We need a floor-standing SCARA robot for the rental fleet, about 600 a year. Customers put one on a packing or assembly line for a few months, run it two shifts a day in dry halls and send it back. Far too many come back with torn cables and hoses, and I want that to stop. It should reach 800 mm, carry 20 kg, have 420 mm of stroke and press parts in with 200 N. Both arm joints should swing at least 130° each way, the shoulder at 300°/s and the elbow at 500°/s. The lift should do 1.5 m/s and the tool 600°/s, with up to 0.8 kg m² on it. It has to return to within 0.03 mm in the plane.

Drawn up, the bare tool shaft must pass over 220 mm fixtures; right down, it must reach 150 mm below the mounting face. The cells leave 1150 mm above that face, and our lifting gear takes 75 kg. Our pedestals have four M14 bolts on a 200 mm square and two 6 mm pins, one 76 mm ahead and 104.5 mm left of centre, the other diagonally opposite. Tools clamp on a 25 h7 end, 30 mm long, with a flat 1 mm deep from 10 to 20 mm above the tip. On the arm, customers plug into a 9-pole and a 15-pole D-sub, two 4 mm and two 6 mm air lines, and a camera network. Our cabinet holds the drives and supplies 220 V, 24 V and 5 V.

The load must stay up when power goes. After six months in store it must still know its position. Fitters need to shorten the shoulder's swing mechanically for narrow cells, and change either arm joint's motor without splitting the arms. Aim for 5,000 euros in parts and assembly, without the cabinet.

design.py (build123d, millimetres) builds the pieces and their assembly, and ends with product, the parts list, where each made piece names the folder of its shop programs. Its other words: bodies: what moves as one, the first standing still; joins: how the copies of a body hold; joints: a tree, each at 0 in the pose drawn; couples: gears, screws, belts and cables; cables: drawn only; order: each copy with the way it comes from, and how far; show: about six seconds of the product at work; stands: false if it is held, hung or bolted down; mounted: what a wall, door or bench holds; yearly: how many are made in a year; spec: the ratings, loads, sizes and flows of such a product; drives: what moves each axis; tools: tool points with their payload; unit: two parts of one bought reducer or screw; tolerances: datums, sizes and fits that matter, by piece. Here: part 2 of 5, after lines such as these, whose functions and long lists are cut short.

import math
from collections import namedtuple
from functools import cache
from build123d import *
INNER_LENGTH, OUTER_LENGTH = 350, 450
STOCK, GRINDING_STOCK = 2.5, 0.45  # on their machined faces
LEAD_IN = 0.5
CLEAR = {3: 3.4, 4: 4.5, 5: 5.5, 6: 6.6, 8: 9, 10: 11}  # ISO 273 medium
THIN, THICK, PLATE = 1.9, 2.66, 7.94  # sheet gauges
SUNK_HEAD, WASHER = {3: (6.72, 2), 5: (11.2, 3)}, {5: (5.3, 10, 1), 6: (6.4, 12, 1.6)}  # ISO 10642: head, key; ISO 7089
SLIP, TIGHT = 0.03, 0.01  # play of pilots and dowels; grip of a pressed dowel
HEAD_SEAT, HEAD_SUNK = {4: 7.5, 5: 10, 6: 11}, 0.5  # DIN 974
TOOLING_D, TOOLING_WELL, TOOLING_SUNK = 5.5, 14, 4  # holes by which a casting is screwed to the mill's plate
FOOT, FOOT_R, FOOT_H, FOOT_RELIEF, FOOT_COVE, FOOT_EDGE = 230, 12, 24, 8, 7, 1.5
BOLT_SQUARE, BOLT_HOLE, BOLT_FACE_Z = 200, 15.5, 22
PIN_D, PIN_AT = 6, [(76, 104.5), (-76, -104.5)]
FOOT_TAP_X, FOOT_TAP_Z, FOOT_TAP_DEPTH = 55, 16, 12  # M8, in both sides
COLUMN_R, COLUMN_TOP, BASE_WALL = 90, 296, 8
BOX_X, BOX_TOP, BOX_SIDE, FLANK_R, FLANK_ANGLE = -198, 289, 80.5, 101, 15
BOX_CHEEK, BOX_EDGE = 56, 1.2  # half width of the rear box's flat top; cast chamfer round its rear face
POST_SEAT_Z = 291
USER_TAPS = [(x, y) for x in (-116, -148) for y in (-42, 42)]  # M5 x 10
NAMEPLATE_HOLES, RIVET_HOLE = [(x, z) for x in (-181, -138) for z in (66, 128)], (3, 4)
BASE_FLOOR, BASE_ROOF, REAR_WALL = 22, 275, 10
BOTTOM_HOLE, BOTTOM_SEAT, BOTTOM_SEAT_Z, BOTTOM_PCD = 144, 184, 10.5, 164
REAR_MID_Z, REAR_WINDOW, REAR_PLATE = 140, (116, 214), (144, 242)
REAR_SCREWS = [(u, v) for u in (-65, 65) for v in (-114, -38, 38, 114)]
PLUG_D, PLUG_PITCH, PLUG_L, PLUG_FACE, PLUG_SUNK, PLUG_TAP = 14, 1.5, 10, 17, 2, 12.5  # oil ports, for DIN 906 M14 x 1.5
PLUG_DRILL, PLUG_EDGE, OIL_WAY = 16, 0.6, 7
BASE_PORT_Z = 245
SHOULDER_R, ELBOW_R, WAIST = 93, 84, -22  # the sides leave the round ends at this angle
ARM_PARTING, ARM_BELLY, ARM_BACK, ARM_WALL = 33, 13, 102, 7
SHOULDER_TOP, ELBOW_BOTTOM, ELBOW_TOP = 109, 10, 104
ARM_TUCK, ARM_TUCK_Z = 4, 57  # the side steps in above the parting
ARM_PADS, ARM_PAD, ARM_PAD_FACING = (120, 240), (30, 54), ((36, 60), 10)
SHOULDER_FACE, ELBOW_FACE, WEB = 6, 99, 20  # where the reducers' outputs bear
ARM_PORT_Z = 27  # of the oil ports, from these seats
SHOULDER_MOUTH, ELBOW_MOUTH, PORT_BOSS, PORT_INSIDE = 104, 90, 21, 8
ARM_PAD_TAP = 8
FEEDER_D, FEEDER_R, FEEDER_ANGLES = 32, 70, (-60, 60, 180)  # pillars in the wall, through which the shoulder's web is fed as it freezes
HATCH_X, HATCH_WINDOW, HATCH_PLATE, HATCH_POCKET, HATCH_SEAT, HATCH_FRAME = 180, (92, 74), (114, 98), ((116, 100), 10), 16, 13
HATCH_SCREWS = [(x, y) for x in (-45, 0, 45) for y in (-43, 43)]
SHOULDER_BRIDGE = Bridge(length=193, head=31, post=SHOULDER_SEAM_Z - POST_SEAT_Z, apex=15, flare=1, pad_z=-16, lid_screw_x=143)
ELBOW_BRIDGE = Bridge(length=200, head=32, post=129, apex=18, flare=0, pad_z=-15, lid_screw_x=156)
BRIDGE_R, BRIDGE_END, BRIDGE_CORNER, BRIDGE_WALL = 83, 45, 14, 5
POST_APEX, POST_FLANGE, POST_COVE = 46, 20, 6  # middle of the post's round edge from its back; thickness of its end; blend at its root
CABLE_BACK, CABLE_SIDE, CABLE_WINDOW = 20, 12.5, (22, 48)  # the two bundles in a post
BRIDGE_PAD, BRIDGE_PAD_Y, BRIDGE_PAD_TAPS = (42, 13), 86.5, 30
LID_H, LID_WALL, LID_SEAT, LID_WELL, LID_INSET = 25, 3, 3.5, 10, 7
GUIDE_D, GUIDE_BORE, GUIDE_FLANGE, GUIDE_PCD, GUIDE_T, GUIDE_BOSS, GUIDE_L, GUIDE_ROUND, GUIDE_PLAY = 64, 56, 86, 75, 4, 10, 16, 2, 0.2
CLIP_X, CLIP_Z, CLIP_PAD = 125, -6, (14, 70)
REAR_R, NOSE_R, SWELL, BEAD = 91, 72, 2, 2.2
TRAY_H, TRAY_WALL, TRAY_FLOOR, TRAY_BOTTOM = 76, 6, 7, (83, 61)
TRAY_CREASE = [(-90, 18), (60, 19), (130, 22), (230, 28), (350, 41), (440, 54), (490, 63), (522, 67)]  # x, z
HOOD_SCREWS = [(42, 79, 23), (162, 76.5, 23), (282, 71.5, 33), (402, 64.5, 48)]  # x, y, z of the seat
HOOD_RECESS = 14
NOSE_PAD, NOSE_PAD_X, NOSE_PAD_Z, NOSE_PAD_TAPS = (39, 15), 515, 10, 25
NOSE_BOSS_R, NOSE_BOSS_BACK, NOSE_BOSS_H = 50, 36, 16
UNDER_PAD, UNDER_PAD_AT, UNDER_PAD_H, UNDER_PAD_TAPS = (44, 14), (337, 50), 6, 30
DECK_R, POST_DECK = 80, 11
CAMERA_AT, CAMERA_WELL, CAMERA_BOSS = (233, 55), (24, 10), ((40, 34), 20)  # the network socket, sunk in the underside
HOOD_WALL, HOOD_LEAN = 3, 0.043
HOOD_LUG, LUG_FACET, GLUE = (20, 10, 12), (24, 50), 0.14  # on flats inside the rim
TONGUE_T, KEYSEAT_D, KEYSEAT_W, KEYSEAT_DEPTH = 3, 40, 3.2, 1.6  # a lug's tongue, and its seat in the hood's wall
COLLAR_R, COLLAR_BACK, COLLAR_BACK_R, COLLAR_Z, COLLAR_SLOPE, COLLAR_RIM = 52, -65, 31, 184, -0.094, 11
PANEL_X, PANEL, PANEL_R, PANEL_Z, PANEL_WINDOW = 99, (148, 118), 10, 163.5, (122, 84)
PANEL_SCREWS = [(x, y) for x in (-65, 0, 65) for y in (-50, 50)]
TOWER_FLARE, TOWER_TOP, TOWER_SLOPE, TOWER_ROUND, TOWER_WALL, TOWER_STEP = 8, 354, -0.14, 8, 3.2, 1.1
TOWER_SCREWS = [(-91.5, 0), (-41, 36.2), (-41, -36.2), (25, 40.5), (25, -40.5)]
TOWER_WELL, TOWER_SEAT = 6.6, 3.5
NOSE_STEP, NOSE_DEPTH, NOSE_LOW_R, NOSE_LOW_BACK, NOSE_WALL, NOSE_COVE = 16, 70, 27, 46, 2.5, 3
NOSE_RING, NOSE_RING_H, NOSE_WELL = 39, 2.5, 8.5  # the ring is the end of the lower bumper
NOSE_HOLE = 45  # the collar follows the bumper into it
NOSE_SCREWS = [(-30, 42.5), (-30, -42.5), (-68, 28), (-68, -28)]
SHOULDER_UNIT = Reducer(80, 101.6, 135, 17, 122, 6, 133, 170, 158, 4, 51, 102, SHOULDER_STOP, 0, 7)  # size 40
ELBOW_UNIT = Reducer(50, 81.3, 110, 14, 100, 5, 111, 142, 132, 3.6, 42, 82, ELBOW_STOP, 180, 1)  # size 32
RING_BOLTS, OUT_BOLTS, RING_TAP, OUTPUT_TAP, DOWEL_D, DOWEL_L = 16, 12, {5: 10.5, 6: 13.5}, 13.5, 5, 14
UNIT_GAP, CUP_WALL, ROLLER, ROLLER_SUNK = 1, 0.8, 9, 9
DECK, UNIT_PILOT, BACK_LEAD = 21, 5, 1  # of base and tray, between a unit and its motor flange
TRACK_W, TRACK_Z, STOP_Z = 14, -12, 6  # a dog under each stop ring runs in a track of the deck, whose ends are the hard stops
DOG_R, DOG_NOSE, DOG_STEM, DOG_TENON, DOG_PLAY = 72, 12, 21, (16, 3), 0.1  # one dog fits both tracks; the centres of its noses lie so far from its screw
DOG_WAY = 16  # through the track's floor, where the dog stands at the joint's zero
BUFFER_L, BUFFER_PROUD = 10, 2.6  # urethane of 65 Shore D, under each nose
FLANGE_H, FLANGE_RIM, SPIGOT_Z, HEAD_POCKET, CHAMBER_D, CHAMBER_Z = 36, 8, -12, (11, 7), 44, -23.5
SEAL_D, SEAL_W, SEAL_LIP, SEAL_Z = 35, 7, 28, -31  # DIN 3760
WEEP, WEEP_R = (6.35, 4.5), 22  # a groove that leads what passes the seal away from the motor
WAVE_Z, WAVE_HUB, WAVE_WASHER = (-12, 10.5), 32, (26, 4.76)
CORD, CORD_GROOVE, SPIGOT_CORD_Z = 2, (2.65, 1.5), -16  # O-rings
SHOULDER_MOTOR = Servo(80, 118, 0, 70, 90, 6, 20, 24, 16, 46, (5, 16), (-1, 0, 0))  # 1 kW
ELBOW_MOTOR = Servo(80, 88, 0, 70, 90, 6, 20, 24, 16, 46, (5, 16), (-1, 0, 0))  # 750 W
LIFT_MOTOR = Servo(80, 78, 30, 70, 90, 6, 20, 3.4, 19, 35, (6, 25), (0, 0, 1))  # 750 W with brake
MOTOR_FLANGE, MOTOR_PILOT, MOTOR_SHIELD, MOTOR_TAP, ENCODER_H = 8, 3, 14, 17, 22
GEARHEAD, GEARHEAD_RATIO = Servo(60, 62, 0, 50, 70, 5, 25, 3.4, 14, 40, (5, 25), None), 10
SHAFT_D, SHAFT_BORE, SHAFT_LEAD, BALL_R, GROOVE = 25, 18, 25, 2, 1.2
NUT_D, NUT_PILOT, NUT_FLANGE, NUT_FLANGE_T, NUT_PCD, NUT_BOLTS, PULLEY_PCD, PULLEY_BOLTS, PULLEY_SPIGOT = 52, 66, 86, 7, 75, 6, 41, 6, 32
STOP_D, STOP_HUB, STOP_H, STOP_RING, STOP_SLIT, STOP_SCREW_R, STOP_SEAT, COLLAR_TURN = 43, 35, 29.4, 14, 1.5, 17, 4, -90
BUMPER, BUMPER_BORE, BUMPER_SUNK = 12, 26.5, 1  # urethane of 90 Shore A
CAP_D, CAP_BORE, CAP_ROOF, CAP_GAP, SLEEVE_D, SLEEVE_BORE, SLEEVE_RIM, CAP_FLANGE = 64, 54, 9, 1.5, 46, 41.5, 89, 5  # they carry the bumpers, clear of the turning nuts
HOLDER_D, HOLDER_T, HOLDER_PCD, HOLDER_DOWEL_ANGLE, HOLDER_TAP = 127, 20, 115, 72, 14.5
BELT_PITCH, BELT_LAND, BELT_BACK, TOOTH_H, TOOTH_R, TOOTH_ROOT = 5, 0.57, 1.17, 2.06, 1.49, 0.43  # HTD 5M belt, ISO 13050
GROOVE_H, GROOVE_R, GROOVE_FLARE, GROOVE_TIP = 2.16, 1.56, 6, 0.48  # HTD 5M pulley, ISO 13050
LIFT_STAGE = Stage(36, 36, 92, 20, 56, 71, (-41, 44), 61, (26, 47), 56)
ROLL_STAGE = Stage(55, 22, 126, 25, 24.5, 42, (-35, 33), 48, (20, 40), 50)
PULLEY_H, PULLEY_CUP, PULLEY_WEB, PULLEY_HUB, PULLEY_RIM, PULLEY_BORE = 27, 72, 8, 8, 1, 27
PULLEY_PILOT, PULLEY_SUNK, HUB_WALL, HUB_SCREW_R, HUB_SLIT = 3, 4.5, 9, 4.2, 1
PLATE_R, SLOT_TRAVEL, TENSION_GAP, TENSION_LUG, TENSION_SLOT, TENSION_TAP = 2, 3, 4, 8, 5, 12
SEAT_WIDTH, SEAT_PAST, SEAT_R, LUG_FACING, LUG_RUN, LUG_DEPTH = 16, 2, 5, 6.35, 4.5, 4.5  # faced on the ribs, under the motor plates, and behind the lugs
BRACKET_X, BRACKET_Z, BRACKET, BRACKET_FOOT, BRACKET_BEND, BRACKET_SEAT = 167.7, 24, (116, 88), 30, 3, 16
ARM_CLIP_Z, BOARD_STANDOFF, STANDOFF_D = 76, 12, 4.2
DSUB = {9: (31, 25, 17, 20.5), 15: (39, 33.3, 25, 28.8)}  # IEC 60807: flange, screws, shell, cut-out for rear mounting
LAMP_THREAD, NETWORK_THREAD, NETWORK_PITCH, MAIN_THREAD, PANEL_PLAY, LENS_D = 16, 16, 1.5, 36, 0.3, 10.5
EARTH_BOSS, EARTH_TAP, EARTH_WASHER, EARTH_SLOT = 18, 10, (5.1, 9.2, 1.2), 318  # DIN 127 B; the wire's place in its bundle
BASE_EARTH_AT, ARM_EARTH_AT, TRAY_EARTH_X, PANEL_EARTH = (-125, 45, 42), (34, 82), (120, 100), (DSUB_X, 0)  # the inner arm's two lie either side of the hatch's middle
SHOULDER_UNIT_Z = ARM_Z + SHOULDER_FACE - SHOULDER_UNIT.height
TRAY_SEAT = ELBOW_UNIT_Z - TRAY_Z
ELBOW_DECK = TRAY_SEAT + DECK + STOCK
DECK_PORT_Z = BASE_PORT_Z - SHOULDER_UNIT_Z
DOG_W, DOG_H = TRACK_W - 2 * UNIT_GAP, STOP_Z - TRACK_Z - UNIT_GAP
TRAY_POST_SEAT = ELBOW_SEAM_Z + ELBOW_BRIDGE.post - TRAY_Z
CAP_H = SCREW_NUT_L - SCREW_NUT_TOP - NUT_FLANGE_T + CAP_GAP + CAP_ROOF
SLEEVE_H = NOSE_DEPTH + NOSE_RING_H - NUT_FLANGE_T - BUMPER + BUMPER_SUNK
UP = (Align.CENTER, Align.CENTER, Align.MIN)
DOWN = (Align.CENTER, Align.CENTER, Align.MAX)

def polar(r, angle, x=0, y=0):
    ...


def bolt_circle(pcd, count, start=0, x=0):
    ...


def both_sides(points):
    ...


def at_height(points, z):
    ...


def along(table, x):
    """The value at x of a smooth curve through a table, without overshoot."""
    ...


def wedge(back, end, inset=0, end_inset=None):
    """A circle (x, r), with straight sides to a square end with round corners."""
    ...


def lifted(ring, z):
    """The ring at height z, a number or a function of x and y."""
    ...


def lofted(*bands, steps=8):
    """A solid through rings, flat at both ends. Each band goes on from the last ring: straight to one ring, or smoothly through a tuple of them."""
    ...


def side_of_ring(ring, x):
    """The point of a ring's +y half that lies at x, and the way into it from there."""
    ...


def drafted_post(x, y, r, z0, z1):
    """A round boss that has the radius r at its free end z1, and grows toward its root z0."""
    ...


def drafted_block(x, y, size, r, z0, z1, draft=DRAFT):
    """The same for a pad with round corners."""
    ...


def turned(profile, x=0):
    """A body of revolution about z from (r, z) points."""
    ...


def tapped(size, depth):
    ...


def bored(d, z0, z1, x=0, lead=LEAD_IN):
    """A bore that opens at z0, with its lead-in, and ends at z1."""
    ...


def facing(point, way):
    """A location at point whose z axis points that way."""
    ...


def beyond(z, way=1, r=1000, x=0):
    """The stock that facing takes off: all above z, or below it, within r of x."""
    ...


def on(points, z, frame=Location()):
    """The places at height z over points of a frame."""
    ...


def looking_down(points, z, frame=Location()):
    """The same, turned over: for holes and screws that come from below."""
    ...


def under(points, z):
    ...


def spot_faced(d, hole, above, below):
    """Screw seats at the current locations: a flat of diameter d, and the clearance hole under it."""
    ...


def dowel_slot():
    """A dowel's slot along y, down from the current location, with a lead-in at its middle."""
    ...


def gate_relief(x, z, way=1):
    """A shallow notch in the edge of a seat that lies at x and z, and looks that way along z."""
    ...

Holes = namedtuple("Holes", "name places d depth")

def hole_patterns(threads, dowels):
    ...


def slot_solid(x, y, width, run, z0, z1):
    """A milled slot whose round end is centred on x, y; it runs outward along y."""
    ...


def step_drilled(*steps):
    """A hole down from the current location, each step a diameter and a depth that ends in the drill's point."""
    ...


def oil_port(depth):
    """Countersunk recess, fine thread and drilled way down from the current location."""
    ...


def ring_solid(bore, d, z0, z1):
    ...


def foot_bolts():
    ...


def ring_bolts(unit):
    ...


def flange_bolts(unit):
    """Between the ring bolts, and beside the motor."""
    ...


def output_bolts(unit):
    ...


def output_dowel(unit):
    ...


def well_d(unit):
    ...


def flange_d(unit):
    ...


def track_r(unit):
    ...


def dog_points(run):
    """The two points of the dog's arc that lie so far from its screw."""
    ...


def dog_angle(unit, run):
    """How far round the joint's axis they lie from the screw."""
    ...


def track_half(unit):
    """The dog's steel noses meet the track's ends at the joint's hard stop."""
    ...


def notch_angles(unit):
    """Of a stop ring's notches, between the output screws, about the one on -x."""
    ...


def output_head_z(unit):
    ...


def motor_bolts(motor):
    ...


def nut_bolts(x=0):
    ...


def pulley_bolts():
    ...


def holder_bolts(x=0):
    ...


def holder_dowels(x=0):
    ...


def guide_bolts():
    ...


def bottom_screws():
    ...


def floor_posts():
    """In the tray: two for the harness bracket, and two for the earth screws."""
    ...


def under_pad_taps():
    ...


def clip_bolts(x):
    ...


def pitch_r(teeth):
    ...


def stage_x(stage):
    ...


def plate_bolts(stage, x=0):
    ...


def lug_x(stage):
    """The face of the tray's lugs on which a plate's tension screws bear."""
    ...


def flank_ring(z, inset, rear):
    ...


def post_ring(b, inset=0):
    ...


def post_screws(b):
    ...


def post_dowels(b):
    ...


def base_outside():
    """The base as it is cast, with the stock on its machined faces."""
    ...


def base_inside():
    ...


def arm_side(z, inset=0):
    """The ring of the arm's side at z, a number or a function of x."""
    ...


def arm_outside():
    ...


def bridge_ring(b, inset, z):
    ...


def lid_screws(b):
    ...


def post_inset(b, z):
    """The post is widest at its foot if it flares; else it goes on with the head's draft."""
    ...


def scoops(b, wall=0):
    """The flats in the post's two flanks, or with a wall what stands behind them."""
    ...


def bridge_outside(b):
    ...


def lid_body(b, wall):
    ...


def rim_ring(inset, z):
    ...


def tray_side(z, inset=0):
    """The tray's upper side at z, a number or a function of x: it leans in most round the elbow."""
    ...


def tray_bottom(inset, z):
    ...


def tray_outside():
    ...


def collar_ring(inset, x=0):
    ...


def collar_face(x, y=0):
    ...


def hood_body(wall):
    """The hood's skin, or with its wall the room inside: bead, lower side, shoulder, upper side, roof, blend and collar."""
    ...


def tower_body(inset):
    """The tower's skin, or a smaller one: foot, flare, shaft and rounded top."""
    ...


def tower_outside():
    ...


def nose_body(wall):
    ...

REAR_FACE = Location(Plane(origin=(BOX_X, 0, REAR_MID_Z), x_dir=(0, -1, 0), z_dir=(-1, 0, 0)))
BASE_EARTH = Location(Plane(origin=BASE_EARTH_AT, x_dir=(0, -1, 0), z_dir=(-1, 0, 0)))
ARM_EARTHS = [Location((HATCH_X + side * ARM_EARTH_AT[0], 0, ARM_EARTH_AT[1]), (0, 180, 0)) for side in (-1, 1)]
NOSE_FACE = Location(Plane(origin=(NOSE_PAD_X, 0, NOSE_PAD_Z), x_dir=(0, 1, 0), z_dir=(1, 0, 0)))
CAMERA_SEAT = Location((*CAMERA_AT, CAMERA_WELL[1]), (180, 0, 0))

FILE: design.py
# The reducers' seats in base and tray. The base's port drains the shoulder; the tray's is the elbow's filler, vent and level plug.
BASE_UNIT, TRAY_UNIT = Location((0, 0, SHOULDER_UNIT_Z)), Location((0, 0, TRAY_SEAT), (0, 180, 0))
BASE_PLUG, TRAY_PLUG = facing((COLUMN_R + 1 - PLUG_SUNK, 0, BASE_PORT_Z), (1, 0, 0)), facing((DECK_R + 0.3 - PLUG_SUNK, 0, TRAY_SEAT - DECK_PORT_Z), (1, 0, 0))


def track(unit, half, width, z0, z1):
    """A slot that lies opposite the lug, so far to either side."""
    with BuildSketch(Plane.XY.offset(z0)) as outline:
        SlotArc(CenterArc((0, 0), track_r(unit), unit.lug + 180 - half, 2 * half), width)
    return Solid.extrude(outline.sketch.face(), (0, 0, z1 - z0))


def deck_core(unit, mouth):
    """What is cored out round a reducer, up to the well's mouth, and the dog's way, into which the track is milled."""
    r, bore, low, floor, top = well_d(unit) / 2 - STOCK, unit.bore / 2 - STOCK, -DECK - STOCK - 1, UNIT_PILOT + STOCK, mouth + STOCK + 1
    with BuildPart() as core:
        add(turned([(0, low), (bore, low), (bore, floor), (r, floor), (r, top), (0, top)]))
        add(track(unit, dog_angle(unit, DOG_NOSE + BUFFER_PROUD), DOG_WAY, low, TRACK_Z + UNIT_GAP))
    return core.part


def deck_cuts(unit, mouth):
    """What is machined there: well, pilot, bore, the motor flange's seat behind it, the stop's track and the holes."""
    with BuildPart() as cuts:
        add([bored(well_d(unit), mouth, UNIT_PILOT), bored(unit.pilot, UNIT_PILOT, 0), bored(unit.bore, 0, -DECK), bored(unit.bore, -DECK, 0, lead=BACK_LEAD),
             ring_solid(0, flange_d(unit) + 2 * UNIT_GAP, -DECK - STOCK - 1, -DECK)])
        add(track(unit, track_half(unit), TRACK_W, TRACK_Z, UNIT_PILOT))
        for points, d in ((ring_bolts(unit), CLEAR[unit.bolt]), (flange_bolts(unit), unit.bolt)):
            with at_height(points, -DECK):
                Cylinder(d / 2, DECK + UNIT_PILOT, align=UP)
    return cuts.part


def deck_port_depth(unit, plug):
    return plug.position.X - unit.bore / 2 + 2


def turned_round(points):
    """Points of the shoulder bridge as they lie on the base."""
    return [(-x, -y) for x, y in points]


def cable_window(b, z0, z1):
    return drafted_block(b.length - CABLE_BACK, 0, CABLE_WINDOW, 8, z0, z1)


@cache
def base_room():
    """All that is cored out of the base."""
    with BuildPart() as room:
        add(base_inside())
        x, y, z = BASE_EARTH_AT
        add(drafted_block(x + EARTH_BOSS / 2, y, (EARTH_BOSS, EARTH_BOSS), 2, BASE_FLOOR - 1, z + EARTH_BOSS / 2, 0), mode=Mode.SUBTRACT)
        add(turned([(0, FOOT_RELIEF - 1), (BOTTOM_HOLE / 2, FOOT_RELIEF - 1), (BOTTOM_HOLE / 2, BASE_FLOOR + 1), (0, BASE_FLOOR + 1)]))
        add(deck_core(SHOULDER_UNIT, COLUMN_TOP - SHOULDER_UNIT_Z).moved(BASE_UNIT))
        add(cable_window(SHOULDER_BRIDGE, BASE_ROOF - 2, POST_SEAT_Z + STOCK + 1), rotation=(0, 0, 180))
        with BuildSketch(Plane(REAR_FACE).offset(-REAR_WALL - 2)):
            RectangleRounded(*REAR_WINDOW, 10)
        extrude(amount=REAR_WALL + 12)
    return room.part


def base_holes():
    """Its threads, and its dowel holes."""
    sides = [facing((x, side * FOOT / 2, FOOT_TAP_Z), (0, side, 0)) for x in (-FOOT_TAP_X, FOOT_TAP_X) for side in (1, -1)]
    return ([Holes("the bridge", on(turned_round(post_screws(SHOULDER_BRIDGE)), POST_SEAT_Z), 6, 14),
             Holes("the user's screws", on(USER_TAPS, POST_SEAT_Z), 5, 10), Holes("the bottom cover", looking_down(bottom_screws(), BOTTOM_SEAT_Z), 4, 7),
             Holes("the earth screw", [BASE_EARTH], 5, EARTH_TAP), Holes("the connector plate", on(REAR_SCREWS, 0, REAR_FACE), 4, 8), Holes("the foot's sides", sides, 8, FOOT_TAP_DEPTH)],
            [Holes("the bridge's dowels", on(turned_round(post_dowels(SHOULDER_BRIDGE)), POST_SEAT_Z), DOWEL_D - TIGHT, DOWEL_L / 2)])


def make_base():
    with BuildPart() as base:
        add(base_outside())
        add(base_room(), mode=Mode.SUBTRACT)
        add([beyond(0, -1), beyond(COLUMN_TOP)], mode=Mode.SUBTRACT)
        with Locations((BOX_X + 40, 0, POST_SEAT_Z)):
            Box(104, 2 * BOX_CHEEK, 5, align=UP, mode=Mode.SUBTRACT)
        with Locations(REAR_FACE):
            Box(FOOT, 2 * COLUMN_TOP, 12, align=UP, mode=Mode.SUBTRACT)
        add([deck_cuts(SHOULDER_UNIT, COLUMN_TOP - SHOULDER_UNIT_Z).moved(BASE_UNIT), bored(BOTTOM_SEAT, FOOT_RELIEF - 1, BOTTOM_SEAT_Z)], mode=Mode.SUBTRACT)
        hole_patterns(*base_holes())
        add([ring_solid(0, d, -1, FOOT_H + 1).moved(place) for d, points in ((BOLT_HOLE, foot_bolts()), (PIN_D, PIN_AT)) for place in on(points, 0)], mode=Mode.SUBTRACT)
        with Locations(*nameplate_holes()):
            step_drilled(RIVET_HOLE)
        with Locations(BASE_PLUG):
            oil_port(deck_port_depth(SHOULDER_UNIT, BASE_PLUG))
    return base.part


def nameplate_holes():
    return [facing((x, -side_of_ring(flank_ring(z, 0, BOX_X), x)[0].Y, z), (0, -1, 0)) for x, z in NAMEPLATE_HOLES]


# The arm's two seats for a reducer's output: z points into the web, x along the arm toward its middle.
# The plugged hole in the middle of each web takes the screw that holds the casting on the mill
ARM_SEATS = [(SHOULDER_UNIT, Location((0, 0, SHOULDER_FACE)), SHOULDER_R, SHOULDER_FACE), (ELBOW_UNIT, Location((INNER_LENGTH, 0, ELBOW_FACE), (0, 180, 0)), ELBOW_R - 1, ELBOW_TOP - ELBOW_FACE)]


def arm_plug(radius):
    """It fills and vents the shoulder, and drains the elbow."""
    return facing((0, PLUG_SUNK - radius, ARM_PORT_Z), (0, -1, 0))


def oil_hole(unit):
    """Where the port's way comes through the web, inside the flexspline."""
    return 0, PORT_INSIDE - round(unit.teeth_d / 2)


@cache
def arm_room():
    """All that is cored out of the inner arm."""
    floor, roof = ARM_BELLY + ARM_WALL, ARM_BACK - ARM_WALL
    with BuildPart() as room:
        add(lofted(arm_side(floor, ARM_WALL + 3), arm_side(floor + 3, ARM_WALL), arm_side(ARM_PARTING, ARM_WALL), arm_side(ARM_TUCK_Z, ARM_WALL), arm_side(roof - 5, ARM_WALL), arm_side(roof, ARM_WALL + 5), steps=12))
        for unit, seat, radius, _ in ARM_SEATS:
            r, start = radius - 1, oil_hole(unit)[1] + PORT_BOSS / 2
            with Locations(seat):
                add(turned([(0, -30), (r, -30), (r, WEB - 4), (r - 4, WEB), (0, WEB)]), mode=Mode.SUBTRACT)
                add(drafted_block(0, start - radius / 2, (PORT_BOSS, radius), 8, WEB - 1, ARM_PORT_Z + PORT_BOSS / 2), mode=Mode.SUBTRACT)
        add(drafted_block(HATCH_X, 0, (HATCH_PLATE[0] + 4, HATCH_PLATE[1] + 20), 8, floor - 1, HATCH_SEAT + HATCH_FRAME), mode=Mode.SUBTRACT)
        add([drafted_block(HATCH_X, 0, CLIP_PAD, 5, roof + 1, ARM_CLIP_Z - 1.5), *[drafted_post(place.position.X, 0, EARTH_BOSS / 2 - 2, roof + 1, ARM_EARTH_AT[1] - 1.5) for place in ARM_EARTHS]], mode=Mode.SUBTRACT)
        pillar = drafted_block(FEEDER_R + FEEDER_D / 2, 0, (2 * FEEDER_D, FEEDER_D), FEEDER_D / 2, roof + 1, floor - 1)
        add([pillar.moved(Rot(0, 0, angle)) for angle in FEEDER_ANGLES], mode=Mode.SUBTRACT)
        for x in ARM_PADS:
            add(drafted_post(x, 0, 9, roof + 1, roof - 7), mode=Mode.SUBTRACT)
        add(drafted_block(HATCH_X, 0, HATCH_WINDOW, 8, ARM_BELLY - 1, HATCH_SEAT + HATCH_FRAME + 1))
        add(drafted_post(0, 0, SHOULDER_MOUTH / 2, SHOULDER_TOP + STOCK + 1, roof - 1))
        add(drafted_post(INNER_LENGTH, 0, ELBOW_MOUTH / 2, ELBOW_BOTTOM - STOCK - 1, floor + 1))
    return room.part


@cache
def arm_pattern():
    with BuildPart() as arm:
        add(arm_outside())
        for unit, seat, _, depth in ARM_SEATS:
            with Locations(seat):
                add(drafted_post(0, 0, unit.out_d / 2 - STOCK, -depth - STOCK - 1, -STOCK), mode=Mode.SUBTRACT)
    return arm.part


def arm_threads():
    return [Holes("the pads", on([(x, 0) for x in ARM_PADS], ELBOW_TOP), ARM_PAD_TAP, 8), Holes("the hatch", looking_down([(HATCH_X + x, y) for x, y in HATCH_SCREWS], HATCH_SEAT), 4, 7),
            Holes("the cable clamps and the earth screws", looking_down(clip_bolts(HATCH_X), ARM_CLIP_Z) + ARM_EARTHS, 5, EARTH_TAP),
            *[Holes("the reducer's output", looking_down(output_bolts(unit), 0, seat), unit.bolt, OUTPUT_TAP) for unit, seat, *_ in ARM_SEATS]]


def arm_port_depth(unit, radius):
    return radius - PLUG_SUNK + oil_hole(unit)[1] + 2


def make_inner_arm():
    with BuildPart() as arm:
        add(arm_pattern())
        add(arm_room(), mode=Mode.SUBTRACT)
        add([beyond(0, -1), beyond(SHOULDER_TOP), beyond(ELBOW_BOTTOM, -1, 120, INNER_LENGTH), beyond(ELBOW_TOP, 1, 120, INNER_LENGTH),
             *[drafted_block(x, 0, *ARM_PAD_FACING, ELBOW_TOP + 4, ELBOW_TOP, 0) for x in ARM_PADS], drafted_block(HATCH_X, 0, *HATCH_POCKET, ARM_BELLY - 3, HATCH_SEAT, 0),
             drafted_block(HATCH_X, 0, (CLIP_PAD[0] + 2, CLIP_PAD[1] + 2), 1, ARM_CLIP_Z - 3, ARM_CLIP_Z, 0)], mode=Mode.SUBTRACT)
        for unit, seat, radius, depth in ARM_SEATS:
            with Locations(seat):
                add([bored(unit.out_d, -depth, 0), ring_solid(0, PLUG_D, -1, WEB + 1)], mode=Mode.SUBTRACT)
                # The pilot centres the output, and the dowel only clocks it: its slot points at the axis
                with under(output_dowel(unit), 0):
                    dowel_slot()
                with under([oil_hole(unit)], 0):
                    step_drilled((OIL_WAY, ARM_PORT_Z + 2))
                with Locations(arm_plug(radius)):
                    oil_port(arm_port_depth(unit, radius))
        with Locations(*ARM_EARTHS):
            Cylinder(BRACKET_SEAT / 2, 2, align=UP, mode=Mode.SUBTRACT)
        hole_patterns(arm_threads(), [])
    return arm.part


@cache
def bridge_room(b):
    """All that is cored out of a bridge: the head, the post and their openings."""
    floor = BRIDGE_WALL - b.head
    with BuildPart() as room:
        add(lofted(bridge_ring(b, BRIDGE_WALL + 2.6, floor), bridge_ring(b, BRIDGE_WALL + 0.6, floor + 2), bridge_ring(b, BRIDGE_WALL, STOCK + 1)))
        add(lofted(*[lifted(post_ring(b, post_inset(b, z) + BRIDGE_WALL), z) for z in (POST_FLANGE + 2 - b.post, floor + 3)]))
        if b.flare:
            add(list(scoops(b, BRIDGE_WALL - 1)), mode=Mode.SUBTRACT)
        for x, y in lid_screws(b):
            add(drafted_post(x, y, 6, floor - 1, STOCK + 2), mode=Mode.SUBTRACT)
        for side in (1, -1):
            add(drafted_block(0, side * (BRIDGE_R - 6), (BRIDGE_PAD[0] + 4, 10), 3, floor - 1, b.pad_z + 7), mode=Mode.SUBTRACT)
        add(drafted_post(0, 0, GUIDE_FLANGE / 2 + 1, floor - 1, GUIDE_BOSS + 1.5 - b.head), mode=Mode.SUBTRACT)
        add(drafted_block(CLIP_X, 0, CLIP_PAD, 5, floor - 1, CLIP_Z + 1.5), mode=Mode.SUBTRACT)
        add(drafted_post(0, 0, GUIDE_D / 2 - STOCK, -b.head - 1, GUIDE_BOSS + 3 - b.head))
        add(cable_window(b, -b.post - STOCK - 1, POST_FLANGE + 3 - b.post))
    return room.part


def pad_faces(b):
    return [Location(Plane(origin=(0, side * BRIDGE_PAD_Y, b.pad_z), x_dir=(1, 0, 0), z_dir=(0, side, 0))) for side in (1, -1)]


def bridge_holes(b):
    pads = [place for face in pad_faces(b) for place in on([(-BRIDGE_PAD_TAPS / 2, 0), (BRIDGE_PAD_TAPS / 2, 0)], 0, face)]
    post = [Holes("the post's screws", looking_down(post_screws(b), -b.post), 6, 15)] if b is ELBOW_BRIDGE else []
    return ([Holes("the lid", on(lid_screws(b), 0), 4, 8), Holes("the cable clamps", on(clip_bolts(CLIP_X), CLIP_Z), 5, 10), Holes("the pads", pads, 4, 7), *post],
            [Holes("the post's dowels", looking_down(post_dowels(b), -b.post), DOWEL_D + SLIP, DOWEL_L / 2 + 1)])


def bridge(b):
    with BuildPart() as part:
        add(bridge_outside(b))
        add(bridge_room(b), mode=Mode.SUBTRACT)
        add([beyond(0), beyond(-b.post, -1), beyond(GUIDE_BOSS - b.head, 1, GUIDE_FLANGE / 2 + 3), bored(GUIDE_D, GUIDE_BOSS - b.head, -b.head - 1),
             drafted_block(CLIP_X, 0, (CLIP_PAD[0] + 2, CLIP_PAD[1] + 2), 1, CLIP_Z + 3, CLIP_Z, 0)], mode=Mode.SUBTRACT)
        add(gate_relief(b.length, 0), mode=Mode.SUBTRACT)
        with Locations(*pad_faces(b)):
            Box(BRIDGE_PAD[0] + 2, BRIDGE_PAD[1] + 2, 3, align=UP, mode=Mode.SUBTRACT)
        with at_height(guide_bolts(), GUIDE_BOSS - b.head):
            Cylinder(2, 2 * GUIDE_BOSS + 2, mode=Mode.SUBTRACT)
        hole_patterns(*bridge_holes(b))
    return part.part


def make_shoulder_bridge():
    b = SHOULDER_BRIDGE
    with BuildPart() as part:
        add(bridge(b))
        with at_height(post_screws(b), POST_FLANGE - b.post):
            spot_faced(HEAD_SEAT[6], CLEAR[6], 3, POST_FLANGE + 1)
    return part.part


def make_elbow_bridge():
    return bridge(ELBOW_BRIDGE)

@cache
def tray_room():
    """All that is cored out of the tray; what is left standing in it carries the drives."""
    floor, top = TRAY_FLOOR - 1, TRAY_H + STOCK + 2
    with BuildPart() as room:
        add(lofted(tray_bottom(TRAY_WALL + 2, TRAY_FLOOR), tray_bottom(TRAY_WALL - 1.2, TRAY_FLOOR + 3), tray_side(lambda x: along(TRAY_CREASE, x), TRAY_WALL), rim_ring(BEAD + TRAY_WALL - 0.3, TRAY_H + STOCK + 1), steps=12))
        add([drafted_post(0, 0, DECK_R, floor, ELBOW_DECK), drafted_block(-26, 0, (148, 200), 5, floor, ELBOW_DECK)], mode=Mode.SUBTRACT)
        add(drafted_block(ELBOW_BRIDGE.length - 26, 0, (60, 84), 8, floor, POST_DECK + 2), mode=Mode.SUBTRACT)
        add([drafted_block(x, y + math.copysign(4, y), (HOOD_RECESS + 8, 30), 10, floor, z + 7) for x, y, z in both_sides(HOOD_SCREWS)], mode=Mode.SUBTRACT)
        add([drafted_block(x, y + math.copysign(6, y), (12, 24), 5.5, z, top) for x, y, z in both_sides(HOOD_SCREWS)], mode=Mode.SUBTRACT)
        add(drafted_post(*holder_bolts(OUTER_LENGTH)[0], 7, floor, TRAY_H + STOCK), mode=Mode.SUBTRACT)
        rib = drafted_block(7, 0, (28, 14), 7, floor, TRAY_H + STOCK)
        add([rib.moved(Location((OUTER_LENGTH + x, y, 0), (0, 0, math.degrees(math.atan2(y, x))))) for x, y in holder_bolts()[1:] + holder_dowels()], mode=Mode.SUBTRACT)
        add([drafted_post(x, y, 7, floor, BRACKET_Z + 1.5) for x, y in floor_posts()], mode=Mode.SUBTRACT)
        add([drafted_block(x, y, UNDER_PAD, 6, floor, TRAY_FLOOR + 2) for x, y in both_sides([UNDER_PAD_AT])], mode=Mode.SUBTRACT)
        add([drafted_block(NOSE_PAD_X - 9, 0, (12, NOSE_PAD[0]), 4, floor, NOSE_PAD_Z + 7), drafted_block(*CAMERA_AT, CAMERA_BOSS[0], 4, floor, CAMERA_BOSS[1])], mode=Mode.SUBTRACT)
        for stage in (LIFT_STAGE, ROLL_STAGE):
            add([drafted_block(x, y + math.copysign(17, y), (13, 48), 6, floor, stage.seat + 1.5) for x, y in plate_bolts(stage, stage_x(stage))], mode=Mode.SUBTRACT)
            add([drafted_block(x, y, (TENSION_LUG + 1.5, 39), 2, floor, stage.seat + PLATE - 0.5) for x, y in both_sides([(lug_x(stage) + (TENSION_LUG - 1.5) / 2, stage.tension_y + 14.5)])], mode=Mode.SUBTRACT)
        add(deck_core(ELBOW_UNIT, TRAY_SEAT).moved(TRAY_UNIT))
        add(drafted_post(OUTER_LENGTH, 0, NUT_PILOT / 2 - STOCK, TRAY_FLOOR + 1, -NOSE_BOSS_H - STOCK - 1))
        add(cable_window(ELBOW_BRIDGE, TRAY_POST_SEAT - STOCK - 1, POST_DECK + 3))
    return room.part


STAGES = (LIFT_STAGE, ROLL_STAGE)


def plate_seats():
    """The middles and the size of each pair of flats on which the motor plates slide."""
    for stage in STAGES:
        for side, (_, edge) in ((1, plate_outline(stage)[0]), (-1, plate_outline(stage)[-1])):
            inner, outer = stage.slots[1] - SEAT_WIDTH / 2, edge + SEAT_PAST
            yield both_sides([(stage_x(stage) + side * stage.slots[0], (inner + outer) / 2, stage.seat)]), (SEAT_WIDTH, outer - inner)


def tray_tooling():
    return bolt_circle(2 * track_r(ELBOW_UNIT), 2, 90) + bolt_circle(NUT_PCD + 3, 2, 0, OUTER_LENGTH)


def tension_lugs():
    """The middle of each tension screw's head, on its lug."""
    return [p for stage in STAGES for p in both_sides([(lug_x(stage), stage.tension_y, stage.seat + PLATE / 2)])]


def tray_holes():
    nose = OUTER_LENGTH
    return ([Holes("the spline nut", looking_down(nut_bolts(nose), -NOSE_BOSS_H), 5, HOLDER_TAP),
             Holes("the nose cover and the pads", looking_down([(nose + x, y) for x, y in NOSE_SCREWS], -NOSE_BOSS_H) + looking_down(under_pad_taps(), -UNDER_PAD_H), 4, 8),
             Holes("the nut holder, the bracket and the earth screws", on(holder_bolts(nose), TRAY_H) + on(floor_posts(), BRACKET_Z), 5, 12), Holes("the motor plates", [place for stage in STAGES for place in on(plate_bolts(stage, stage_x(stage)), stage.seat)], 6, 13),
             Holes("the nose pad", on([(-NOSE_PAD_TAPS / 2, 0), (NOSE_PAD_TAPS / 2, 0)], 0, NOSE_FACE), 4, 8)],
            [Holes("the bridge's dowels", looking_down(post_dowels(ELBOW_BRIDGE), TRAY_POST_SEAT), DOWEL_D - TIGHT, DOWEL_L / 2), Holes("the nut holder's dowels", on(holder_dowels(nose), TRAY_H), DOWEL_D - TIGHT, DOWEL_L / 2)])


def make_tray():
    with BuildPart() as tray:
        add(tray_outside())
        add(tray_room(), mode=Mode.SUBTRACT)
        add([beyond(TRAY_H), beyond(-NOSE_BOSS_H, -1), beyond(TRAY_POST_SEAT, -1, 60, ELBOW_BRIDGE.length - 30), *[slot_solid(x, y, HOOD_RECESS, 20, -1, z) for x, y, z in both_sides(HOOD_SCREWS)]], mode=Mode.SUBTRACT)
        add([deck_cuts(ELBOW_UNIT, TRAY_SEAT).moved(TRAY_UNIT), bored(NUT_PILOT, -NOSE_BOSS_H, TRAY_FLOOR + 1, OUTER_LENGTH)], mode=Mode.SUBTRACT)
        add([*[drafted_block(x, y, (UNDER_PAD[0] + 2, UNDER_PAD[1] + 2), 2, -UNDER_PAD_H - 3, -UNDER_PAD_H, 0) for x, y in both_sides([UNDER_PAD_AT])],
             *[drafted_block(x, y, size, SEAT_R, z + 2, z, 0) for middles, size in plate_seats() for x, y, z in middles],
             *[slot_solid(x - LUG_FACING / 2, y - math.copysign(2 * LUG_RUN, y), LUG_FACING, 3 * LUG_RUN, z - LUG_DEPTH, z + PLATE) for x, y, z in tension_lugs()],
             *[ring_solid(0, BRACKET_SEAT, 0, 2).moved(place) for place in on(floor_posts(), BRACKET_Z)]], mode=Mode.SUBTRACT)
        with Locations(*[(x + TENSION_LUG / 2, y, z - TENSION_SLOT / 2) for x, y, z in tension_lugs()]):
            Box(TENSION_LUG + 2, TENSION_SLOT, PLATE, align=UP, mode=Mode.SUBTRACT)
        add([gate_relief(OUTER_LENGTH + NOSE_R, TRAY_H), gate_relief(OUTER_LENGTH - NOSE_BOSS_BACK - NOSE_BOSS_R, -NOSE_BOSS_H, -1)], mode=Mode.SUBTRACT)
        with Locations(NOSE_FACE):
            Box(NOSE_PAD[0] + 2, NOSE_PAD[1] + 2, 3, align=UP, mode=Mode.SUBTRACT)
        hole_patterns(*tray_holes())
        with Locations(TRAY_PLUG):
            oil_port(deck_port_depth(ELBOW_UNIT, TRAY_PLUG))
        with Locations(CAMERA_SEAT):
            spot_faced(CAMERA_WELL[0], NETWORK_THREAD, CAMERA_WELL[1] + 1, CAMERA_BOSS[1] - CAMERA_WELL[1] + 1)
        with at_height(tray_tooling(), 0):
            Cylinder(TOOLING_D / 2, 2 * TRAY_H, mode=Mode.SUBTRACT)
        with at_height(post_screws(ELBOW_BRIDGE), POST_DECK):
            spot_faced(HEAD_SEAT[6], CLEAR[6], 3, POST_DECK + 3)
        with Locations(*both_sides(HOOD_SCREWS)):
            Cylinder(CLEAR[5] / 2, TRAY_H, align=UP, mode=Mode.SUBTRACT)
    return tray.part


# ================================================================ mouldings
MOULD_DRAFT = math.tan(math.radians(1))
SHUT_OFF = math.tan(math.radians(5))  # of the windows' edges, where the cavity shuts on the core


def insert_hole(x, y, size, z0, z1):
    """The plain hole for a heat-set insert, open at z0."""
    return Solid.make_cylinder((size + 1) / 2, abs(z1 - z0), Plane((x, y, min(z0, z1))))


def hood_lugs():
    """The places of the lugs inside the hood's rim: x runs along the wall, and y points at it."""
    return [Location((x, y, 0), (0, 0, round(outward_angle(rim_ring(0, 0), x, y, 2000), 1) - 90)) for x, y, _ in both_sides(HOOD_SCREWS)]


KEYSEAT = Pos(0, HOOD_LUG[1] / 2 + KEYSEAT_DEPTH - KEYSEAT_D / 2, HOOD_LUG[2] - TONGUE_T)


@cache
def hood_room():
    with BuildPart() as room:
        add(hood_body(HOOD_WALL))
        add(drafted_block(PANEL_X, 0, (PANEL[0] + 5, PANEL[1] + 10), PANEL_R, PANEL_Z + 6, PANEL_Z - HOOD_WALL), mode=Mode.SUBTRACT)
        for x, y in PANEL_SCREWS:
            add(drafted_post(PANEL_X + x, y, 4.6, PANEL_Z, PANEL_Z - 9), mode=Mode.SUBTRACT)
        for x, y in TOWER_SCREWS:
            add(drafted_post(OUTER_LENGTH + x, y, 4, collar_face(OUTER_LENGTH + x), collar_face(OUTER_LENGTH + x) - 8.5), mode=Mode.SUBTRACT)
        with Locations(*hood_lugs()):
            add(drafted_block(0, HOOD_LUG[1] / 2 + GLUE + HOOD_WALL, (LUG_FACET[0], 2 * HOOD_WALL), 0.5, LUG_FACET[1], -1, MOULD_DRAFT * 0.52), mode=Mode.SUBTRACT)
    return room.part


def hood_recesses():
    """The panel's seat and window, the collar's opening, the relief under the tower's gate and the holes for the upper inserts."""
    front = OUTER_LENGTH + COLLAR_R
    mouth = [lifted(collar_ring(COLLAR_RIM - z * SHUT_OFF, OUTER_LENGTH), lambda x, y, z=z: collar_face(x) + z) for z in (-HOOD_WALL - 1, 1)]
    return [drafted_block(PANEL_X, 0, (PANEL[0] + 1, PANEL[1] + 1), PANEL_R + 0.5, PANEL_Z + 6, PANEL_Z), drafted_block(PANEL_X, 0, PANEL_WINDOW, 12, PANEL_Z + 1, PANEL_Z - HOOD_WALL - 1, SHUT_OFF),
            lofted(*mouth), gate_relief(front, collar_face(front)),
            *[insert_hole(PANEL_X + x, y, 4, PANEL_Z + 1, PANEL_Z - 7) for x, y in PANEL_SCREWS],
            *[insert_hole(OUTER_LENGTH + x, y, 3, collar_face(OUTER_LENGTH + x) + 1, collar_face(OUTER_LENGTH + x) - 6.5) for x, y in TOWER_SCREWS]]


def make_hood():
    with BuildPart() as hood:
        add(hood_body(0))
        add(hood_room(), mode=Mode.SUBTRACT)
        add(hood_recesses(), mode=Mode.SUBTRACT)
        with Locations(*[lug * KEYSEAT for lug in hood_lugs()]):
            Cylinder(KEYSEAT_D / 2, KEYSEAT_W, align=UP, mode=Mode.SUBTRACT)
    return hood.part


def make_hood_lug():
    """The screw pulls it onto the tray, and its tongue holds the hood down and along; glue only keeps it in its seat while the hood is off."""
    with BuildPart() as lug:
        Box(*HOOD_LUG, align=UP)
        with BuildSketch(Plane.XY.offset(KEYSEAT.position.Z)):
            with Locations((0, KEYSEAT.position.Y)):
                Circle(KEYSEAT_D / 2 - GLUE)
            Rectangle(*HOOD_LUG[:2], align=(Align.CENTER, Align.MIN), mode=Mode.INTERSECT)
        extrude(amount=TONGUE_T)
        drilled(5)
    return lug.part


def screw_well(x, y, outward, width, z0, z1):
    """A slot with a round end about the screw at x, y; it opens outward and grows from its floor z1 toward z0."""
    return drafted_block(6, 0, (width + 12, width), width / 2, z0, z1, MOULD_DRAFT).moved(Location((x, y, 0), (0, 0, outward)))


def outward_angle(ring, x, y, steps=200):
    p = min((span(k / steps) for span in ring for k in range(steps + 1)), key=lambda p: math.hypot(p.X - x, p.Y - y))
    return math.degrees(math.atan2(p.Y - y, p.X - x))


def tower_wells():
    return [(x, y, outward_angle(collar_ring(0), x, y), COLLAR_SLOPE * x + TOWER_SEAT) for x, y in TOWER_SCREWS]


@cache
def tower_room():
    with BuildPart() as room:
        add(tower_body(TOWER_WALL))
        for x, y, outward, z in tower_wells():
            add(screw_well(x, y, outward, TOWER_WELL + 3.4, z + 30, z - TOWER_SEAT - 3), mode=Mode.SUBTRACT)
    return room.part


def tower_recesses():
    return [solid for x, y, outward, z in tower_wells() for solid in (screw_well(x, y, outward, TOWER_WELL, z + 22, z), drafted_post(x, y, CLEAR[3] / 2, z + 1, z - TOWER_SEAT - 1))]


def make_tower():
    with BuildPart() as tower:
        add(tower_outside())
        add(tower_room(), mode=Mode.SUBTRACT)
        add(tower_recesses(), mode=Mode.SUBTRACT)
    return tower.part


def lid_wells(b):
    return [(x, y, outward_angle(wedge((0, BRIDGE_R), b.length), x, y)) for x, y in lid_screws(b)]


@cache
def lid_room(b):
    with BuildPart() as room:
        add(lid_body(b, LID_WALL))
        add([screw_well(*well, LID_WELL + 5, LID_H, -1) for well in lid_wells(b)], mode=Mode.SUBTRACT)
    return room.part


def lid_recesses(b):
    return [solid for well in lid_wells(b) for solid in (screw_well(*well, LID_WELL, LID_H + 1, LID_SEAT), drafted_post(*well[:2], CLEAR[4] / 2, LID_SEAT + 1, -1))]


def lid(b):
    with BuildPart() as part:
        add(lid_body(b, 0))
        add(lid_room(b), mode=Mode.SUBTRACT)
        add(lid_recesses(b), mode=Mode.SUBTRACT)
    return part.part


def make_shoulder_lid():
    return lid(SHOULDER_BRIDGE)


def make_elbow_lid():
    return lid(ELBOW_BRIDGE)


@cache
def nose_room():
    with BuildPart() as room:
        add(nose_body(NOSE_WALL))
        add([drafted_post(x, y, NOSE_WELL / 2 + 2, -NOSE_STEP, 1) for x, y in NOSE_SCREWS], mode=Mode.SUBTRACT)
    return room.part


def nose_recesses():
    return [drafted_post(0, 0, NOSE_HOLE / 2, -NOSE_DEPTH - 1, NOSE_WALL + 0.1 - NOSE_DEPTH), *[solid for x, y in NOSE_SCREWS for solid in (drafted_post(x, y, NOSE_WELL / 2, -NOSE_STEP - 1, -3), drafted_post(x, y, CLEAR[4] / 2, -4, 1))]]


def make_nose_cover():
    with BuildPart() as cover:
        add(nose_body(0))
        add(nose_room(), mode=Mode.SUBTRACT)
        add(nose_recesses(), mode=Mode.SUBTRACT)
    return cover.part


# ================================================================ turned and milled pieces
def section(profile):
    """A half section through the z axis, from (r, z) points."""
    with BuildSketch(Plane.XZ) as half:
        with BuildLine():
            Polyline(*profile, close=True)
        make_face()
    return half.sketch


def drilled(d, depth=100):
    """Plain holes through, at the current locations."""
    add(ring_solid(0, d, -depth, depth), mode=Mode.SUBTRACT)


def flange_profile(unit, motor):
    """Outside from the motor's face up, then inside from the spigot's end down."""
    c, spigot, rim, seat = LEAD_IN, (unit.bore - SLIP) / 2, flange_d(unit) / 2, MOTOR_PILOT + 0.5 - FLANGE_H
    outside = [(rim - c, -FLANGE_H), (rim, c - FLANGE_H), (rim, -DECK - c), (rim - c, -DECK), (spigot, -DECK), (spigot, SPIGOT_Z - c), (spigot - c, SPIGOT_Z)]
    inside = [(CHAMBER_D / 2 + c, SPIGOT_Z), (CHAMBER_D / 2, SPIGOT_Z - c), (CHAMBER_D / 2, CHAMBER_Z), (SEAL_D / 2 + c, CHAMBER_Z), (SEAL_D / 2, CHAMBER_Z - c),
              (SEAL_D / 2, SEAL_Z), (SEAL_LIP / 2, SEAL_Z), (SEAL_LIP / 2, seat), (motor.pilot / 2, seat), (motor.pilot / 2, c - FLANGE_H), (motor.pilot / 2 + c, -FLANGE_H)]
    return outside, inside


def motor_flange(unit, motor):
    """It is screwed on from the motor's side, over the ring screws' heads, and draws out with motor and wave generator."""
    (outside, inside), (width, depth) = flange_profile(unit, motor), CORD_GROOVE
    with BuildPart() as flange:
        revolve(section(outside + inside), Axis.Z)
        add(ring_solid(unit.bore - 2 * depth, unit.bore, SPIGOT_CORD_Z - width / 2, SPIGOT_CORD_Z + width / 2), mode=Mode.SUBTRACT)
        with at_height(ring_bolts(unit), -DECK):
            Cylinder(HEAD_POCKET[0] / 2, HEAD_POCKET[1], align=DOWN, mode=Mode.SUBTRACT)
        with at_height(flange_bolts(unit), 0):
            drilled(CLEAR[unit.bolt])
        with under(motor_bolts(motor), -FLANGE_H):
            tapped(motor.bolt, MOTOR_TAP)
        with BuildSketch(Plane.XY.offset(-FLANGE_H)):
            SlotCenterPoint((-flange_d(unit) / 2, 0), (-WEEP_R, 0), WEEP[0])
        extrude(amount=WEEP[1], mode=Mode.SUBTRACT)
    return flange.part


def make_shoulder_flange():
    return motor_flange(SHOULDER_UNIT, SHOULDER_MOTOR)


def make_elbow_flange():
    return motor_flange(ELBOW_UNIT, ELBOW_MOTOR)


def make_cable_guide():
    sleeve = (GUIDE_D - GUIDE_PLAY) / 2
    with BuildPart() as guide:
        revolve(section([(GUIDE_BORE / 2, -GUIDE_L), (sleeve - LEAD_IN, -GUIDE_L), (sleeve, LEAD_IN - GUIDE_L), (sleeve, 0), (GUIDE_FLANGE / 2, 0), (GUIDE_FLANGE / 2, GUIDE_T), (GUIDE_BORE / 2, GUIDE_T)]), Axis.Z)
        fillet(guide.edges().filter_by(GeomType.CIRCLE).filter_by(lambda e: abs(e.radius - GUIDE_BORE / 2) < 0.01), GUIDE_ROUND)
        with at_height(guide_bolts(), 0):
            drilled(CLEAR[4], GUIDE_T + 1)
    return guide.part


def collar_profile(height):
    """A collar's outside, from its far end down to the ring; it has a hub if it is higher than the ring."""
    c, r, hub = LEAD_IN, STOP_D / 2, STOP_HUB / 2
    return [(hub - c, height), (hub, height - c), (hub, STOP_RING)] * (height > STOP_RING) + [(r - c, STOP_RING), (r, STOP_RING - c)]


def shaft_collar(height):
    c, bore = LEAD_IN, (SHAFT_D + SLIP) / 2
    with BuildPart() as collar:
        revolve(section([*collar_profile(height), (STOP_D / 2, c), (STOP_D / 2 - c, 0), (bore + c, 0), (bore, c), (bore, height - c), (bore + c, height)]), Axis.Z)
        with Locations((STOP_D / 2, 0, 0)):
            Box(STOP_D, STOP_SLIT, height, align=UP, mode=Mode.SUBTRACT)
        with BuildSketch(Plane.XZ.offset(STOP_SEAT)):
            with Locations((STOP_SCREW_R + STOP_SEAT, STOP_RING / 2)):
                SlotCenterToCenter(2 * STOP_SEAT, HEAD_SEAT[4])
        extrude(amount=STOP_D, mode=Mode.SUBTRACT)
        with Locations(STOP_SCREW):
            drilled(CLEAR[4], STOP_SEAT)
            drilled(4, STOP_D)
    return collar.part


def make_stop_collar():
    return shaft_collar(STOP_H)


def make_top_collar():
    """It has no hub, so that the shaft can end close above it."""
    return shaft_collar(STOP_RING)


STOP_SCREW = facing((STOP_SCREW_R, -STOP_SEAT, STOP_RING / 2), (0, -1, 0))


def make_nut_holder():
    c, r, bore = LEAD_IN, HOLDER_D / 2, NUT_PILOT / 2
    with BuildPart() as holder:
        revolve(section([(bore + c, 0), (r - c, 0), (r, c), (r, HOLDER_T - c), (r - c, HOLDER_T), (bore + c, HOLDER_T), (bore, HOLDER_T - c), (bore, c)]), Axis.Z)
        with at_height(nut_bolts(), HOLDER_T):
            tapped(5, HOLDER_TAP)
        with at_height(holder_bolts(), 0):
            drilled(CLEAR[5])
        with at_height(holder_dowels(), 0):
            drilled(DOWEL_D + SLIP)
    return holder.part


def land_r(teeth):
    return pitch_r(teeth) - BELT_LAND


def pulley_groove(teeth):
    """Half of an HTD 5M groove on the x axis: its floor, the ends of its flank, the middle of the tip's round, and the start of the land."""
    land = land_r(teeth)
    centre, normal = Vector(land - GROOVE_H + GROOVE_R, 0), Vector(*polar(1, 90 + GROOVE_FLARE))
    flank, beside = Vector(*polar(1, GROOVE_FLARE)), centre + normal * (GROOVE_R + GROOVE_TIP)
    run = math.sqrt(beside.dot(flank) ** 2 - beside.length ** 2 + (land - GROOVE_TIP) ** 2) - beside.dot(flank)
    tip = beside + flank * run
    return [centre - Vector(GROOVE_R, 0), centre + normal * GROOVE_R, tip - normal * GROOVE_TIP, tip + (tip.normalized() - normal).normalized() * GROOVE_TIP, tip.normalized() * land]


def toothed(teeth, z):
    """The outline of an HTD 5M pulley."""
    half, pitch = pulley_groove(teeth), 360 / teeth
    p = [Vector(q.X, -q.Y) for q in half[:0:-1]] + half
    with BuildLine() as tooth:
        ThreePointArc(*p[:3])
        Line(*p[2:4])
        ThreePointArc(*p[3:6])
        Line(*p[5:7])
        ThreePointArc(*p[6:])
        ThreePointArc(p[-1], polar(land_r(teeth), pitch / 2), p[0].rotate(Axis.Z, pitch))
    with BuildSketch(Plane.XY.offset(z)) as wheel:
        make_face([edge.rotate(Axis.Z, k * pitch) for k in range(teeth) for edge in tooth.edges()])
    return wheel.sketch


def make_lift_pulley():
    """z = 0 on the end of the screw nut, in which its spigot centres."""
    spigot = (PULLEY_SPIGOT - SLIP) / 2
    with BuildPart() as pulley:
        extrude(toothed(LIFT_STAGE.nut_teeth, -PULLEY_H), PULLEY_H, (0, 0, 1))
        revolve(section([(0, 0), (spigot, 0), (spigot, PULLEY_PILOT - LEAD_IN), (spigot - LEAD_IN, PULLEY_PILOT), (0, PULLEY_PILOT)]), Axis.Z)
        drilled(PULLEY_BORE)
        with under(pulley_bolts(), PULLEY_SUNK - PULLEY_H):
            spot_faced(HEAD_SEAT[4], CLEAR[4], PULLEY_SUNK + 1, PULLEY_H)
    return pulley.part


def make_roll_pulley():
    """z = 0 on the end of the spline nut, over which it hangs like a bell."""
    with BuildPart() as pulley:
        extrude(toothed(ROLL_STAGE.nut_teeth, PULLEY_WEB - PULLEY_H), PULLEY_H, (0, 0, 1))
        add([bored(PULLEY_CUP, PULLEY_WEB - PULLEY_H, -PULLEY_PILOT), bored(NUT_D, -PULLEY_PILOT, 0)], mode=Mode.SUBTRACT)
        drilled(PULLEY_BORE)
        with at_height(pulley_bolts(), PULLEY_WEB - PULLEY_SUNK):
            spot_faced(HEAD_SEAT[4], CLEAR[4], PULLEY_SUNK + 1, PULLEY_WEB - PULLEY_SUNK + 1)
    return pulley.part


def plate_outline(stage):
    """Half of a motor plate's outline; it has ears if the tension screws lie beside it."""
    back, front = stage.plate_x
    ear = stage.tension_y + 5
    return [(front, stage.plate_y), *([(back + 30, stage.plate_y), (back + 23, ear)] if ear > stage.plate_y else []), (back, max(ear, stage.plate_y))]


def tension_taps(stage):
    return [facing((stage.plate_x[0], side * stage.tension_y, PLATE / 2), (-1, 0, 0)) for side in (1, -1)]


def motor_plate(stage, motor):
    half = plate_outline(stage)
    with BuildPart() as plate:
        with BuildSketch() as outline:
            Polygon(*half, *[(x, -y) for x, y in half[::-1]], align=None)
            fillet(outline.vertices(), PLATE_R)
            Circle(motor.pilot / 2, mode=Mode.SUBTRACT)
            with Locations(*plate_bolts(stage)):
                SlotCenterToCenter(2 * SLOT_TRAVEL, CLEAR[6], mode=Mode.SUBTRACT)
        extrude(amount=PLATE)
        with Locations(*tension_taps(stage)):
            tapped(4, TENSION_TAP)
    return plate.part


def make_lift_plate():
    with BuildPart() as plate:
        add(motor_plate(LIFT_STAGE, LIFT_MOTOR))
        with at_height(motor_bolts(LIFT_MOTOR), 0):
            drilled(LIFT_MOTOR.bolt)
    return plate.part


def make_roll_plate():
    with BuildPart() as plate:
        add(motor_plate(ROLL_STAGE, GEARHEAD))
        with under(motor_bolts(GEARHEAD), 0):
            CounterSinkHole(CLEAR[5] / 2, SUNK_HEAD[5][0] / 2, 2 * PLATE, 90)
    return plate.part


def washer(bore, d, t):
    with BuildPart() as ring:
        with BuildSketch():
            Circle(d / 2)
            Circle(bore / 2, mode=Mode.SUBTRACT)
        extrude(amount=t)
    return ring.part


def make_wave_washer():
    return washer(CLEAR[5], *WAVE_WASHER)


def stop_blank(unit):
    return ring_solid(unit.pilot + 2 * UNIT_GAP, unit.out_d, STOP_Z, unit.ring_h + UNIT_GAP)


def stop_ring(unit):
    """It lies under all twelve output screws, whose heads are sunk in it. Each notch takes a dog's tenon and screw."""
    seat = HEAD_SEAT[unit.bolt]
    with BuildPart() as ring:
        add(stop_blank(unit))
        with at_height(output_bolts(unit), 0):
            drilled(CLEAR[unit.bolt])
        with BuildSketch(Plane.XY.offset(STOP_Z)):
            with PolarLocations((unit.out_pcd + seat) / 2, OUT_BOLTS, 180 / OUT_BOLTS):
                SlotCenterToCenter(seat, seat)
        extrude(amount=output_head_z(unit) - STOP_Z, mode=Mode.SUBTRACT)
        with Locations(*[Rot(0, 0, angle) * Pos(track_r(unit), 0, STOP_Z) for angle in notch_angles(unit)]):
            Box(2 * TRACK_W, *DOG_TENON, align=UP, mode=Mode.SUBTRACT)
            drilled(5)
    return ring.part


def make_shoulder_stop():
    return stop_ring(SHOULDER_UNIT)


def make_elbow_stop():
    return stop_ring(ELBOW_UNIT)


def make_stop_dog():
    """Of soft steel, so that a blow which the buffers can't take upsets the dog, and spares ring and track. Its tenon stands on z = 0, and the joint's axis lies on -x."""
    half = math.degrees(DOG_NOSE / DOG_R)
    with BuildPart() as dog:
        with BuildSketch(Plane.XY.offset(-DOG_H)):
            SlotArc(CenterArc((-DOG_R, 0), DOG_R, -half, 2 * half), DOG_W)
        extrude(amount=DOG_H + DOG_TENON[1])
        for width, z, height in ((DOG_TENON[0] - DOG_PLAY, 0, DOG_TENON[1]), (DOG_STEM, -DOG_H, BUFFER_L)):
            with at_height(both_sides([(0, width / 2 + DOG_W)]), z):
                Box(2 * DOG_W, 2 * DOG_W, height, align=UP, mode=Mode.SUBTRACT)
        with at_height(dog_points(DOG_NOSE + BUFFER_PROUD), -DOG_H):
            Cylinder(DOG_W / 2, BUFFER_L, align=UP, mode=Mode.SUBTRACT)
        with Locations(DOG_SCREW):
            spot_faced(HEAD_SEAT[5], CLEAR[5], DOG_H, DOG_H)
    return dog.part


DOG_SCREW = looking_down([(0, 0)], 5 + HEAD_SUNK - DOG_H)[0]


def make_buffer():
    with BuildPart() as rod:
        Cylinder(DOG_W / 2, BUFFER_L, align=UP)
    return rod.part


def make_bumper():
    return washer(BUMPER_BORE, NOSE_RING, BUMPER)


def carrier_profile(rim, d, bore, height):
    """A cup that stands over a nut on its ring's flange, z = 0: outside from the bumper's end down, then inside from the flange up, and the bumper's seat."""
    c, seat = LEAD_IN, NOSE_RING / 2 + 0.1
    return ([(d / 2 - c, height), (d / 2, height - c), (d / 2, CAP_FLANGE), (rim / 2 - c, CAP_FLANGE), (rim / 2, CAP_FLANGE - c), (rim / 2, 0)],
            [(bore / 2 + c, 0), (bore / 2, c), (bore / 2, height - CAP_ROOF), (PULLEY_BORE / 2, height - CAP_ROOF)], [(PULLEY_BORE / 2, height - BUMPER_SUNK), (seat, height - BUMPER_SUNK), (seat, height)])


STOP_CAP, STOP_SLEEVE = (NUT_FLANGE, CAP_D, CAP_BORE, CAP_H), (SLEEVE_RIM, SLEEVE_D, SLEEVE_BORE, SLEEVE_H)


def make_stop_cap():
    with BuildPart() as cap:
        revolve(section(sum(carrier_profile(*STOP_CAP), [])), Axis.Z)
        with at_height(nut_bolts(), 0):
            drilled(CLEAR[5], CAP_FLANGE + 1)
    return cap.part


def make_stop_sleeve():
    with BuildPart() as sleeve:
        revolve(section(sum(carrier_profile(*STOP_SLEEVE), [])), Axis.Z)
        with at_height(nut_bolts(), CAP_FLANGE):
            CounterSinkHole(CLEAR[5] / 2, SUNK_HEAD[5][0] / 2, 2 * CAP_FLANGE, 90)
    return sleeve.part

# ================================================================ sheet metal and the board
def flat(size, r, t, holes, windows=()):
    """A rounded rectangle, or a disc if size is a number; holes (x, y, d) and windows (x, y, size, r)."""
    with BuildPart() as sheet:
        with BuildSketch():
            for x, y, outline, corner, mode in [(0, 0, size, r, Mode.ADD), *[(*w, Mode.SUBTRACT) for w in windows], *[(*h, 0, Mode.SUBTRACT) for h in holes]]:
                with Locations((x, y)):
                    if isinstance(outline, tuple):
                        RectangleRounded(*outline, corner, mode=mode)
                    else:
                        Circle(outline / 2, mode=mode)
        extrude(amount=t)
    return sheet.part


def holes_of(points, d):
    return [(x, y, d) for x, y in points]


def dsub_screws(pins, x=0, y=0):
    return [(x + side * DSUB[pins][1] / 2, y) for side in (1, -1)]
